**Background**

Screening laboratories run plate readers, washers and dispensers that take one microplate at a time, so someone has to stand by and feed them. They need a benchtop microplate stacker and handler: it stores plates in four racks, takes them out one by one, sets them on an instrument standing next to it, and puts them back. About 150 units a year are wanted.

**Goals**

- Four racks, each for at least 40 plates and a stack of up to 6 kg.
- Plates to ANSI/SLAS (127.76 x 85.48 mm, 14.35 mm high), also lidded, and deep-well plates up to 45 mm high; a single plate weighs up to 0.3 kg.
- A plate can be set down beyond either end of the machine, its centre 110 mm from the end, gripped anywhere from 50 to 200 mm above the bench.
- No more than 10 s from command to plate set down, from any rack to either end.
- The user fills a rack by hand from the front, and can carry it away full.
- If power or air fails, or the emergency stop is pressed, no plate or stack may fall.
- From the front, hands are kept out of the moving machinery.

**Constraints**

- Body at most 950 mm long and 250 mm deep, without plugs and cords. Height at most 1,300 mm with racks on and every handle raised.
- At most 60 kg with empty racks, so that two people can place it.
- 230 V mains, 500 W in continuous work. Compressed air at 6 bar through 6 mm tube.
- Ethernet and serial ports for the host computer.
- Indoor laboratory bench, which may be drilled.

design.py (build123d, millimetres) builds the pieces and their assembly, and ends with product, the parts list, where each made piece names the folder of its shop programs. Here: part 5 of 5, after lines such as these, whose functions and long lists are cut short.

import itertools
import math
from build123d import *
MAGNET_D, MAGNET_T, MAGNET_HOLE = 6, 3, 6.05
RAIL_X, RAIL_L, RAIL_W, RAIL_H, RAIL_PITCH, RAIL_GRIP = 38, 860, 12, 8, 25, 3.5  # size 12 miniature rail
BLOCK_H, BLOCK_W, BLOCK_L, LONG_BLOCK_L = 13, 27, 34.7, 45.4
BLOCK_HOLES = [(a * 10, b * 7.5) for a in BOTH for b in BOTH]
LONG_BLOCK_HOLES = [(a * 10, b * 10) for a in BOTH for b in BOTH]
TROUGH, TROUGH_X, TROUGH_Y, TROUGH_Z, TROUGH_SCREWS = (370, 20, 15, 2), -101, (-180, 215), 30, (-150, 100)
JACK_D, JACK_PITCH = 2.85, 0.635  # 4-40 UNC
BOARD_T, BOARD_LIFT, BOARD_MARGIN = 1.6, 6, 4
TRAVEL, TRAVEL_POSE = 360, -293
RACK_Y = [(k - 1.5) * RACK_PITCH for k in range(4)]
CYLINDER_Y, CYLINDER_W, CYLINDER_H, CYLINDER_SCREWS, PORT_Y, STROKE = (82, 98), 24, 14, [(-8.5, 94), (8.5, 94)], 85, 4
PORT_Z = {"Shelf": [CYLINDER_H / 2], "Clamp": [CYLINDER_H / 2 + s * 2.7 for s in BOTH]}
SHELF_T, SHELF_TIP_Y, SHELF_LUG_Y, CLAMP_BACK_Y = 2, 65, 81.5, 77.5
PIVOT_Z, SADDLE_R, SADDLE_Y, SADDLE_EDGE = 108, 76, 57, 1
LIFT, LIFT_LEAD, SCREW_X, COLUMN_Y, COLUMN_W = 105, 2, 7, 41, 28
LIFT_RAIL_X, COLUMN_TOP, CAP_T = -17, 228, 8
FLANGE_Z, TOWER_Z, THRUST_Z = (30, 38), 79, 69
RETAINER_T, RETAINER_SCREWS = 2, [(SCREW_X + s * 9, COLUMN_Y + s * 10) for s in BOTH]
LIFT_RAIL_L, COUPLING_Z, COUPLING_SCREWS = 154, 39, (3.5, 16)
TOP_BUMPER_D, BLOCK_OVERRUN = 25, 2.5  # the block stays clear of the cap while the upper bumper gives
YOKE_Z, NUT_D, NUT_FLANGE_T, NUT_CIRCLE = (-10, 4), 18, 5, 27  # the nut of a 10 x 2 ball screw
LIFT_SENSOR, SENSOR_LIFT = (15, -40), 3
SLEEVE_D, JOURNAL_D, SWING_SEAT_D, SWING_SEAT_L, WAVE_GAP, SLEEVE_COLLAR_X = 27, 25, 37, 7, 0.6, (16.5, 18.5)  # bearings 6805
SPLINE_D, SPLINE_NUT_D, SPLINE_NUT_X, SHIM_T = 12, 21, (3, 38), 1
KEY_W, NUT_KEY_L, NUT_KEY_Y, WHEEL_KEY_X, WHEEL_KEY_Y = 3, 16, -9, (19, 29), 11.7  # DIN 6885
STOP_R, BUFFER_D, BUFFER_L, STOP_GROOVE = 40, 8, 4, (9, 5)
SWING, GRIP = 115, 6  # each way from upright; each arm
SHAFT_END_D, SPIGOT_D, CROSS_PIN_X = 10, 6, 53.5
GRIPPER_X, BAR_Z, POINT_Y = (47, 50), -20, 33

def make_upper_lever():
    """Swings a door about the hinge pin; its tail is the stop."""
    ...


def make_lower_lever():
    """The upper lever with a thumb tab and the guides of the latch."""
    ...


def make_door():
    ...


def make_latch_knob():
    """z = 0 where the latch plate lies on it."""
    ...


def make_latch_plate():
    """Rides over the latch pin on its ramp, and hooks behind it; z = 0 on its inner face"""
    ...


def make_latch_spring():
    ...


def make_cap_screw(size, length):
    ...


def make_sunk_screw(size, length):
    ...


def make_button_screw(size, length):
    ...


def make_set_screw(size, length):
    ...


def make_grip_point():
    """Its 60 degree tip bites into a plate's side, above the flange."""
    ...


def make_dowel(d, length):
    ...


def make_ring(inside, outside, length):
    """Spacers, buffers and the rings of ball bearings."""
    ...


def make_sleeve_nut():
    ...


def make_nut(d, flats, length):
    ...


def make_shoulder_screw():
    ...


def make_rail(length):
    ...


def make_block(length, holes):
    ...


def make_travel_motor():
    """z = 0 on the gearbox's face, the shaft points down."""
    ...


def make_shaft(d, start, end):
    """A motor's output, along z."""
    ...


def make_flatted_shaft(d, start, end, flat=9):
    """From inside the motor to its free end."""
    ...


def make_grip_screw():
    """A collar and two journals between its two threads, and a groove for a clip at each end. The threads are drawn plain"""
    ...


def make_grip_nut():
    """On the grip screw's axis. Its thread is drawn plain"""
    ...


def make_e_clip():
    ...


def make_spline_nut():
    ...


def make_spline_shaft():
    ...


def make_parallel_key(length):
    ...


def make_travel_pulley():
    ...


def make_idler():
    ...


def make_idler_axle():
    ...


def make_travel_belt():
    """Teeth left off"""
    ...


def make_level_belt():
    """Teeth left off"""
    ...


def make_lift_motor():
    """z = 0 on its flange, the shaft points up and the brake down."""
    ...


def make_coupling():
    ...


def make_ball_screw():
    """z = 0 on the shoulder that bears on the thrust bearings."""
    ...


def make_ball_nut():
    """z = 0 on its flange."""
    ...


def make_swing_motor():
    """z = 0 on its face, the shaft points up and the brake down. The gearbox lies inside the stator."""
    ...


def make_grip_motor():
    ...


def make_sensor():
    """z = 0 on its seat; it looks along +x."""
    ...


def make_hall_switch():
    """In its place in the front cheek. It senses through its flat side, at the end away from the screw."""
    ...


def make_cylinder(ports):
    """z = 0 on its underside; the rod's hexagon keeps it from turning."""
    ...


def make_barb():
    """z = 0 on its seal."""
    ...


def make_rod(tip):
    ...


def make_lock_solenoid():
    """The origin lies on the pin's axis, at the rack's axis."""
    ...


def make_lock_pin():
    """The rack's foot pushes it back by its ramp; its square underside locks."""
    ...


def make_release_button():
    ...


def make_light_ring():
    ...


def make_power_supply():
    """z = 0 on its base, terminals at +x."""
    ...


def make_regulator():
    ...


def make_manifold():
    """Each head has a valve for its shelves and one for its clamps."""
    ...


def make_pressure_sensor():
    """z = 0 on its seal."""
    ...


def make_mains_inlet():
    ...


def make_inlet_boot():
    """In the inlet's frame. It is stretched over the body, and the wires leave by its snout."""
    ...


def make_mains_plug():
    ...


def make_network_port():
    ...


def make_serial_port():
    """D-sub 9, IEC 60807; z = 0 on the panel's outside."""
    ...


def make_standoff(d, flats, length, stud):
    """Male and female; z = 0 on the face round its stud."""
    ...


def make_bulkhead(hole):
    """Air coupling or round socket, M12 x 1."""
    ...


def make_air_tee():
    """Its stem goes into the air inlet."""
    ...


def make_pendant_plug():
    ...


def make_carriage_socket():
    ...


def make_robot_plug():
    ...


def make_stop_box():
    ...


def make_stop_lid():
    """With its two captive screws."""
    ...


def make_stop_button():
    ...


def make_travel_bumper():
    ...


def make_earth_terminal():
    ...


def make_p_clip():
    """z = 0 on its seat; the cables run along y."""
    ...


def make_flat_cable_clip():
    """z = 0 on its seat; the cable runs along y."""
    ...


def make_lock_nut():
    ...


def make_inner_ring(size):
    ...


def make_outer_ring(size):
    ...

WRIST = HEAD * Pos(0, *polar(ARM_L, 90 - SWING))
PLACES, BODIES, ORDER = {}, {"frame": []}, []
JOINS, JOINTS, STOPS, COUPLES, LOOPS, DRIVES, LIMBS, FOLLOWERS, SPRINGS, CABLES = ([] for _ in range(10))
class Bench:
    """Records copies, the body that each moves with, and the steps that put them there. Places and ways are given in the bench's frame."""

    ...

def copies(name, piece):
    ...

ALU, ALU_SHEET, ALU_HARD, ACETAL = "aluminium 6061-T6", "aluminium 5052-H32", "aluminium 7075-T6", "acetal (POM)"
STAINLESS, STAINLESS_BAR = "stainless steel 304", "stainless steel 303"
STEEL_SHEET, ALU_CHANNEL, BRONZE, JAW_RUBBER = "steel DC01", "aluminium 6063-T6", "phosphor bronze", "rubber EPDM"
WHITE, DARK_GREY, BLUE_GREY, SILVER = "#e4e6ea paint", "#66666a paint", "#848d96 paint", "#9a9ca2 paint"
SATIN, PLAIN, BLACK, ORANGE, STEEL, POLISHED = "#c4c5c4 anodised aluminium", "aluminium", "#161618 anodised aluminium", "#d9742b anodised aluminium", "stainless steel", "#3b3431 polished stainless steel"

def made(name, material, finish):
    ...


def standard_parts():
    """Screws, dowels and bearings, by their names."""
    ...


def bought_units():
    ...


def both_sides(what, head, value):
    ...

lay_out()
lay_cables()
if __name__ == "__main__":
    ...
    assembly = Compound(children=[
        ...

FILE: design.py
        *copies("Door", make_door()),  # Door
        *copies("Lower lever", make_lower_lever()),  # Lower lever
        *copies("Upper lever", make_upper_lever()),  # Upper lever
        *copies("Latch knob", make_latch_knob()),  # Latch knob
        *copies("Latch spring", make_latch_spring()),  # Latch spring
        *copies("Latch plate", make_latch_plate()),  # Latch plate
        *copies("Travel rail", make_rail(RAIL_L)),  # Travel rail
        *copies("Travel bumper", make_travel_bumper()),  # Travel bumper
        *copies("Sensor", make_sensor()),  # Sensor
        *copies("Travel block", make_block(BLOCK_L, BLOCK_HOLES)),  # Travel block
        *copies("Carriage socket", make_carriage_socket()),  # Carriage socket
        *copies("Robot plug", make_robot_plug()),  # Robot plug
        *copies("Lift bumper", make_ring(11, 19, PIVOT_Z + YOKE_Z[0] - NUT_FLANGE_T - TOWER_Z - RETAINER_T)),  # Lift bumper
        *copies("Ball screw", make_ball_screw()),  # Ball screw
        *copies("Ball nut", make_ball_nut()),  # Ball nut
        *copies("Upper lift bumper", make_ring(NUT_D + 1, TOP_BUMPER_D, COLUMN_TOP - LIFT - PIVOT_Z - YOKE_Z[1])),  # Upper lift bumper
        *copies("Shim ring", make_ring(6.05, 8.5, 1)),  # Shim ring
        *copies("Nut M6x0.75", make_nut(6, 10, 3)),  # Nut M6x0.75
        *copies("Coupling", make_coupling()),  # Coupling
        *copies("Lift servo", make_lift_motor()),  # Lift servo
        *copies("Lift servo shaft", make_flatted_shaft(5, -20, 16)),  # Lift servo shaft
        *copies("Lift rail", make_rail(LIFT_RAIL_L)),  # Lift rail
        *copies("Lift block", make_block(LONG_BLOCK_L, LONG_BLOCK_HOLES)),  # Lift block
        *copies("Board spacer", make_ring(3.2, 6, BOARD_LIFT)),  # Board spacer
        *copies("Standoff M3x30", make_standoff(3, 5.5, TROUGH_Z, 6)),  # Standoff M3x30
        *copies("Sensor spacer", make_ring(2.7, 5, SENSOR_LIFT)),  # Sensor spacer
        *copies("Standoff M4x60", make_nut(4, 7, 60)),  # Standoff M4x60
        *copies("Swing servo", make_swing_motor()),  # Swing servo
        *copies("Swing servo shaft", make_flatted_shaft(6, -12, 20)),  # Swing servo shaft
        *copies("Grip screw", make_grip_screw()),  # Grip screw
        *copies("Grip gearmotor", make_grip_motor()),  # Grip gearmotor
        *copies("Grip gearmotor shaft", make_flatted_shaft(3, -8, 11.5)),  # Grip gearmotor shaft
        *copies("Magnet", make_shaft(MAGNET_D, 0, MAGNET_T)),  # Magnet
        *copies("Hall switch", make_hall_switch()),  # Hall switch
        *copies("Right-hand nut", make_grip_nut()),  # Right-hand nut
        *copies("Left-hand nut", make_grip_nut()),  # Left-hand nut
        *copies("E-clip", make_e_clip()),  # E-clip
        *copies("Spline nut", make_spline_nut()),  # Spline nut
        *copies("Spline shaft", make_spline_shaft()),  # Spline shaft
        *copies("Stub shim", make_ring(SHAFT_END_D, 16, SHIM_T)),  # Stub shim
        *copies("Key 3x16", make_parallel_key(NUT_KEY_L)),  # Key 3x16
        *copies("Key 3x10", make_parallel_key(WHEEL_KEY_X[1] - WHEEL_KEY_X[0])),  # Key 3x10
        *copies("Wave washer", make_ring(31, 36.6, WAVE_GAP)),  # Wave washer
        *copies("Swing buffer", make_ring(4, BUFFER_D, BUFFER_L)),  # Swing buffer
        *copies("Grip point", make_grip_point()),  # Grip point
        *copies("Thrust washer", make_ring(10, 26, 0.25)),  # Thrust washer
        *copies("Level belt", make_level_belt()),  # Level belt
        *copies("Travel servo", make_travel_motor()),  # Travel servo
        *copies("Travel servo shaft", make_flatted_shaft(8, 15, -26, 20)),  # Travel servo shaft
        *copies("Travel pulley", make_travel_pulley()),  # Travel pulley
        *copies("Idler axle", make_idler_axle()),  # Idler axle
        *copies("Idler", make_idler()),  # Idler
        *copies("Washer M5", make_ring(5.3, 10, 1)),  # Washer M5
        *copies("Travel belt", make_travel_belt()),  # Travel belt
        *copies("Power supply", make_power_supply()),  # Power supply
        *copies("Regulator", make_regulator()),  # Regulator
        *copies("Valve manifold", make_manifold()),  # Valve manifold
        *copies("Pressure sensor", make_pressure_sensor()),  # Pressure sensor
        *copies("Earth terminal", make_earth_terminal()),  # Earth terminal
        *copies("Spring washer M4", make_ring(4.3, 9, 0.5)),  # Spring washer M4
        *copies("P-clip", make_p_clip()),  # P-clip
        *copies("Flat cable clip", make_flat_cable_clip()),  # Flat cable clip
        *copies("Lock solenoid", make_lock_solenoid()),  # Lock solenoid
        *copies("Lock pin", make_lock_pin()),  # Lock pin
        *copies("Shelf cylinder", make_cylinder(PORT_Z["Shelf"])),  # Shelf cylinder
        *copies("Shelf rod", make_rod(SHELF_LUG_Y)),  # Shelf rod
        *copies("Clamp cylinder", make_cylinder(PORT_Z["Clamp"])),  # Clamp cylinder
        *copies("Clamp rod", make_rod(CLAMP_BACK_Y)),  # Clamp rod
        *copies("Barb", make_barb()),  # Barb
        *copies("Release button", make_release_button()),  # Release button
        *copies("Light ring", make_light_ring()),  # Light ring
        *copies("Nut M16x1", make_nut(16, 18, 3)),  # Nut M16x1
        *copies("Earth stud", make_shaft(4, 0, 8)),  # Earth stud
        *copies("Sleeve nut", make_sleeve_nut()),  # Sleeve nut
        *copies("Nut M4", make_nut(4, 7, 3.2)),  # Nut M4
        *copies("Mains inlet", make_mains_inlet()),  # Mains inlet
        *copies("Inlet boot", make_inlet_boot()),  # Inlet boot
        *copies("Mains plug", make_mains_plug()),  # Mains plug
        *copies("Network port", make_network_port()),  # Network port
        *copies("Serial port", make_serial_port()),  # Serial port
        *copies("Jack post", make_standoff(JACK_D, 4.75, 4.8, 8)),  # Jack post
        *copies("Jack nut", make_nut(JACK_D, 4.75, 1.6)),  # Jack nut
        *copies("Air inlet", make_bulkhead(6.1)),  # Air inlet
        *copies("Pendant socket", make_bulkhead(8)),  # Pendant socket
        *copies("Lock nut M3", make_lock_nut()),  # Lock nut M3
        *copies("Nut M12x1", make_nut(12, 17, 4)),  # Nut M12x1
        *copies("Air tee", make_air_tee()),  # Air tee
        *copies("Pendant plug", make_pendant_plug()),  # Pendant plug
        *copies("Stop box", make_stop_box()),  # Stop box
        *copies("Stop lid", make_stop_lid()),  # Stop lid
        *copies("Stop button", make_stop_button()),  # Stop button
        *copies("Shoulder screw", make_shoulder_screw()),  # Shoulder screw
        *copies("Bearing 6802 inner ring", make_inner_ring("6802")),  # Bearing 6802 inner ring
        *copies("Bearing 6802 outer ring", make_outer_ring("6802")),  # Bearing 6802 outer ring
        *copies("Bearing 688 inner ring", make_inner_ring("688")),  # Bearing 688 inner ring
        *copies("Bearing 688 outer ring", make_outer_ring("688")),  # Bearing 688 outer ring
        *copies("Bearing 686 inner ring", make_inner_ring("686")),  # Bearing 686 inner ring
        *copies("Bearing 686 outer ring", make_outer_ring("686")),  # Bearing 686 outer ring
        *copies("Bearing 6805 inner ring", make_inner_ring("6805")),  # Bearing 6805 inner ring
        *copies("Bearing 6805 outer ring", make_outer_ring("6805")),  # Bearing 6805 outer ring
        *copies("Bearing 685 inner ring", make_inner_ring("685")),  # Bearing 685 inner ring
        *copies("Bearing 685 outer ring", make_outer_ring("685")),  # Bearing 685 outer ring
        *copies("Bearing 696 inner ring", make_inner_ring("696")),  # Bearing 696 inner ring
        *copies("Bearing 696 outer ring", make_outer_ring("696")),  # Bearing 696 outer ring
        *copies("Button screw M2.5x4", make_button_screw(2.5, 4)),  # Button screw M2.5x4
        *copies("Button screw M2.5x5", make_button_screw(2.5, 5)),  # Button screw M2.5x5
        *copies("Button screw M2.5x6", make_button_screw(2.5, 6)),  # Button screw M2.5x6
        *copies("Button screw M3x10", make_button_screw(3, 10)),  # Button screw M3x10
        *copies("Button screw M3x12", make_button_screw(3, 12)),  # Button screw M3x12
        *copies("Button screw M3x8", make_button_screw(3, 8)),  # Button screw M3x8
        *copies("Button screw M4x10", make_button_screw(4, 10)),  # Button screw M4x10
        *copies("Button screw M4x16", make_button_screw(4, 16)),  # Button screw M4x16
        *copies("Button screw M4x5", make_button_screw(4, 5)),  # Button screw M4x5
        *copies("Button screw M4x8", make_button_screw(4, 8)),  # Button screw M4x8
        *copies("Button screw M5x25", make_button_screw(5, 25)),  # Button screw M5x25
        *copies("Cap screw M2.5x10", make_cap_screw(2.5, 10)),  # Cap screw M2.5x10
        *copies("Cap screw M2.5x16", make_cap_screw(2.5, 16)),  # Cap screw M2.5x16
        *copies("Cap screw M2.5x6", make_cap_screw(2.5, 6)),  # Cap screw M2.5x6
        *copies("Cap screw M3x10", make_cap_screw(3, 10)),  # Cap screw M3x10
        *copies("Cap screw M3x12", make_cap_screw(3, 12)),  # Cap screw M3x12
        *copies("Cap screw M3x35", make_cap_screw(3, 35)),  # Cap screw M3x35
        *copies("Cap screw M3x6", make_cap_screw(3, 6)),  # Cap screw M3x6
        *copies("Cap screw M3x8", make_cap_screw(3, 8)),  # Cap screw M3x8
        *copies("Cap screw M4x10", make_cap_screw(4, 10)),  # Cap screw M4x10
        *copies("Cap screw M4x12", make_cap_screw(4, 12)),  # Cap screw M4x12
        *copies("Cap screw M4x16", make_cap_screw(4, 16)),  # Cap screw M4x16
        *copies("Cap screw M4x6", make_cap_screw(4, 6)),  # Cap screw M4x6
        *copies("Cap screw M4x8", make_cap_screw(4, 8)),  # Cap screw M4x8
        *copies("Cap screw M5x12", make_cap_screw(5, 12)),  # Cap screw M5x12
        *copies("Cap screw M5x16", make_cap_screw(5, 16)),  # Cap screw M5x16
        *copies("Cap screw M5x30", make_cap_screw(5, 30)),  # Cap screw M5x30
        *copies("Cap screw M5x35", make_cap_screw(5, 35)),  # Cap screw M5x35
        *copies("Cap screw M6x35", make_cap_screw(6, 35)),  # Cap screw M6x35
        *copies("Dowel 3x12", make_dowel(3, 12)),  # Dowel 3x12
        *copies("Dowel 3x20", make_dowel(3, 20)),  # Dowel 3x20
        *copies("Dowel 3x40", make_dowel(3, 40)),  # Dowel 3x40
        *copies("Dowel 3x6", make_dowel(3, 6)),  # Dowel 3x6
        *copies("Dowel 4x12", make_dowel(4, 12)),  # Dowel 4x12
        *copies("Dowel 4x16", make_dowel(4, 16)),  # Dowel 4x16
        *copies("Dowel 4x20", make_dowel(4, 20)),  # Dowel 4x20
        *copies("Set screw M2x4", make_set_screw(2, 4)),  # Set screw M2x4
        *copies("Set screw M3x3", make_set_screw(3, 3)),  # Set screw M3x3
        *copies("Set screw M3x4", make_set_screw(3, 4)),  # Set screw M3x4
        *copies("Set screw M3x5", make_set_screw(3, 5)),  # Set screw M3x5
        *copies("Sunk screw M2.5x6", make_sunk_screw(2.5, 6)),  # Sunk screw M2.5x6
        *copies("Sunk screw M2.5x8", make_sunk_screw(2.5, 8)),  # Sunk screw M2.5x8
        *copies("Sunk screw M2x5", make_sunk_screw(2, 5)),  # Sunk screw M2x5
        *copies("Sunk screw M2x6", make_sunk_screw(2, 6)),  # Sunk screw M2x6
        *copies("Sunk screw M3x10", make_sunk_screw(3, 10)),  # Sunk screw M3x10
        *copies("Sunk screw M3x12", make_sunk_screw(3, 12)),  # Sunk screw M3x12
        *copies("Sunk screw M3x6", make_sunk_screw(3, 6)),  # Sunk screw M3x6
        *copies("Sunk screw M3x8", make_sunk_screw(3, 8)),  # Sunk screw M3x8
        *copies("Sunk screw M4x12", make_sunk_screw(4, 12)),  # Sunk screw M4x12
        *copies("Sunk screw M4x16", make_sunk_screw(4, 16)),  # Sunk screw M4x16
        *copies("Sunk screw M5x50", make_sunk_screw(5, 50)),  # Sunk screw M5x50
    ])
    product = {
        "name": "Four-rack microplate stacker and handler",
        "yearly": 150,
        "pieces": {
            **made("Base plate", ALU, BLUE_GREY),
            **made("Foot", ALU, DARK_GREY),
            **made("End post", ALU, PLAIN),
            **made("Middle post", ALU, PLAIN),
            **made("Wall", ALU_SHEET, PLAIN),
            **made("Supply bracket", ALU_SHEET, PLAIN),
            **made("Cable trough", ALU_CHANNEL, PLAIN),
            **made("Front skin", ALU_SHEET, WHITE),
            **made("Back cover", STEEL_SHEET, WHITE),
            **made("Regulator cover", ALU_SHEET, WHITE),
            **made("Motor bracket", ALU, PLAIN),
            **made("Idler block", ALU, PLAIN),
            **made("Drive dog", ALU, PLAIN),
            **made("Cable guide", "PA12", "white plastic"),
            **made("Belt clamp", ALU, PLAIN),
            **made("Pendant plate", ALU, SATIN),
            **made("Main board", "FR4", "green"),
            **made("Drive board", "FR4", "green"),
            **made("Head board", "FR4", "green"),
            **made("Deck", ALU, DARK_GREY),
            **made("Inlay", ALU_SHEET, WHITE),
            **made("Middle finger plate", ALU, BLACK),
            **made("Left finger plate", ALU, BLACK),
            **made("Right finger plate", ALU, BLACK),
            **made("Shelf", STAINLESS, STEEL),
            **made("Clamp", ALU, ORANGE),
            **made("Shield", "acrylic", "clear"),
            **made("Shield top", "acrylic", "clear"),
            **made("Right rack wall", STAINLESS, POLISHED),
            **made("Left rack wall", STAINLESS, POLISHED),
            **made("Collar", ALU, SATIN),
            **made("Upper lever", ALU, SATIN),
            **made("Lower lever", ALU, SATIN),
            **made("Door", STAINLESS, POLISHED),
            **made("Latch knob", ACETAL, "black plastic"),
            **made("Latch plate", ACETAL, "white plastic"),
            **made("Latch spring", STAINLESS, STEEL),
            **made("Handle", STAINLESS, POLISHED),
            **made("Prong block", ACETAL, "#d6d4c0 plastic"),
            **made("Stack pad", ALU_HARD, BLACK),
            **made("Jaw rubber", JAW_RUBBER, "black rubber"),
            **made("Carriage", ALU, BLUE_GREY),
            **made("Robot base", ALU, SILVER),
            **made("Base face", ALU_SHEET, WHITE),
            **made("Warning tab", ALU_SHEET, WHITE),
            **made("Lift housing", ALU, PLAIN),
            **made("Column", ALU, PLAIN),
            **made("Column cap", ALU, PLAIN),
            **made("Head shell", ALU_SHEET, SILVER),
            **made("Head cover", ALU_SHEET, WHITE),
            **made("Front cheek", ALU, BLACK),
            **made("Rear cheek", ALU, BLACK),
            **made("Cable post", ALU, PLAIN),
            **made("Nut yoke", ALU, PLAIN),
            **made("Swing motor plate", ALU, PLAIN),
            **made("Sleeve", STAINLESS_BAR, STEEL),
            **made("Swing wheel", ALU_HARD, PLAIN),
            **made("Swing pinion", STAINLESS_BAR, STEEL),
            **made("Screw gear", STAINLESS_BAR, STEEL),
            **made("Motor gear", "brass C360", "brass"),
            **made("Grip motor holder", ALU, PLAIN),
            **made("Stub", STAINLESS_BAR, STEEL),
            **made("Shoulder pulley", ALU, BLACK),
            **made("Nut keeper", BRONZE, "bronze"),
            **made("Arm", ALU, SILVER),
            **made("Arm face", STEEL_SHEET, WHITE),
            **made("Wrist axle", STAINLESS_BAR, STEEL),
            **made("Wrist pulley", ALU, SATIN),
            **made("Gripper", ALU, ORANGE),
            **made("Retainer plate", STAINLESS, STEEL),
            **bought_units(),
            **standard_parts(),
        },
        "bodies": BODIES,
        # Glue at a bearing or a nut is retaining compound, and at the shield acrylic cement.
        # All screws and nuts in the robot and its drives, and those on the cylinders' rods, have threadlocker, which no join names
        "joins": JOINS,
        "joints": JOINTS,
        "stops": STOPS,
        "loops": LOOPS,
        "couples": COUPLES,
        "followers": FOLLOWERS,
        "limbs": LIMBS,
        "springs": SPRINGS,
        "drives": DRIVES,
        # Mains: inlet with switch and 5 A fuse -> 600 W supply; earth to a screw of its own in the bare wall, and from two more to the
        # supply and the back cover. Posts, base, deck and front skin are screwed to the wall and to each other on masked faces.
        # 24 V, 25 A, to the main board by 4 mm2. Each board makes its own 3.3 V for logic and encoders, and 12 V for its gate drivers.
        # 24 V logic, 3 A fuse: all controllers, which talk by CAN, and the sensors. It stays on after a stop.
        # 24 V switched: passes two 30 A relays in series. Each is held in by its own contact of the pendant's stop button and by the controller,
        # which charges the rail through a resistor first, sees a welded contact, and closes them again only on a command. Three fuses follow:
        #   10 A: travel servo, 6 A, peak 10 A: bridge on the main board, by the motor and the encoder cable; its home sensor by a lead of its own
        #   7 A: the robot, 5.6 A, peak 10 A for under a second, on two cores of 0.5 mm2 each way in the flat cable and two pins each way in the plug
        #     drive board in the base: lift servo, 3 A, with encoder and Hall sensors
        #     drive board in the head: swing servo, 2.3 A, with encoder and Hall sensors; grip motor, 0.3 A, with encoder, on the second bridge; two home sensors
        #   2 A: the heads' valves and locks, by their bus cables; a head board reads seven sensors and the button, and switches the lock and two valves.
        # A chopper on the main board holds the switched rail under 27.5 V with 15 ohms (50 W; the lowering lift returns 13 W), also with the relays open.
        # Each of the three boards on that rail has a 26 V suppressor, and measures the rail.
        # RUN, 24 V from the first stop contact by a core of the flat cable: feeds the spring brakes of lift and swing, 0.2 A each, through a switch and a plug on
        # each drive board, and enables their bridges. Both contacts also reach the main controller and, 0.1 s later, the enable of the travel's bridge.
        # On each board, plugs of one series and pin count have one pin-out.
        # Shunts measure each motor's current, so that the lift stops at 150 N in a rack.
        # Air, 6 bar: inlet -> two regulators -> two manifolds -> sixteen cylinders. A sensor in each manifold's gallery, 3.3 V, has its lead to an analogue
        # input of the main board; below 4 bar the controller moves nothing into a head.
        # Without power the clamps close, the shelves come out, the racks lock, and the brakes hold lift and swing (2.1 N m against 0.93 with a plate).
        # For teaching, the controller releases the swing's brake and bears the arms' weight with the motor.
        # The only fan is the supply's own; it breathes through the back cover's slots.
        "cables": CABLES,
        "order": ORDER,
        "tools": [{"on": "Gripper-1", "at": Bench([], WRIST).point((0, 0, BAR_Z)), "payload_kg": 0.3}],
        "carries": [{"on": [f"Stack pad-{2 * k + 1}", f"Stack pad-{2 * k + 2}"], "newtons": 60} for k in range(len(RACK_Y))],
        "show": [
            {"move": {"swing": SWING, "travel": RACK_Y[1] - TRAVEL_POSE}, "seconds": 1.2},
            {"move": {"lift": 90, **both_sides("shelf", 2, STROKE)}, "seconds": 0.7},
            {"move": {"grip": 3.3}, "seconds": 0.7},
            {"move": both_sides("clamp", 2, STROKE), "seconds": 0.2},
            {"move": {"lift": 73.2}, "seconds": 0.2},
            {"move": {"grip": 1.5}, "seconds": 0.4},
            {"move": {"grip": 3.3}, "seconds": 0.4},
            {"move": both_sides("shelf", 2, 0), "seconds": 0.1},
            {"move": {"lift": 70}, "seconds": 0.1},
            {"move": both_sides("clamp", 2, 0), "seconds": 0.2},
            {"move": {"lift": 10}, "seconds": 0.6},
            {"move": {"travel": TRAVEL - TRAVEL_POSE, "swing": SWING - 90, "lift": 0}, "seconds": 1.2},
            {"move": {"grip": 0}, "seconds": 0.7},
            {"move": {"travel": 0, "swing": SWING + 90}, "seconds": 1.5},
        ],
        "spec": {"size": [None, None, 1114], "grams": 48600, "volts": 230, "watts": 500},
    }
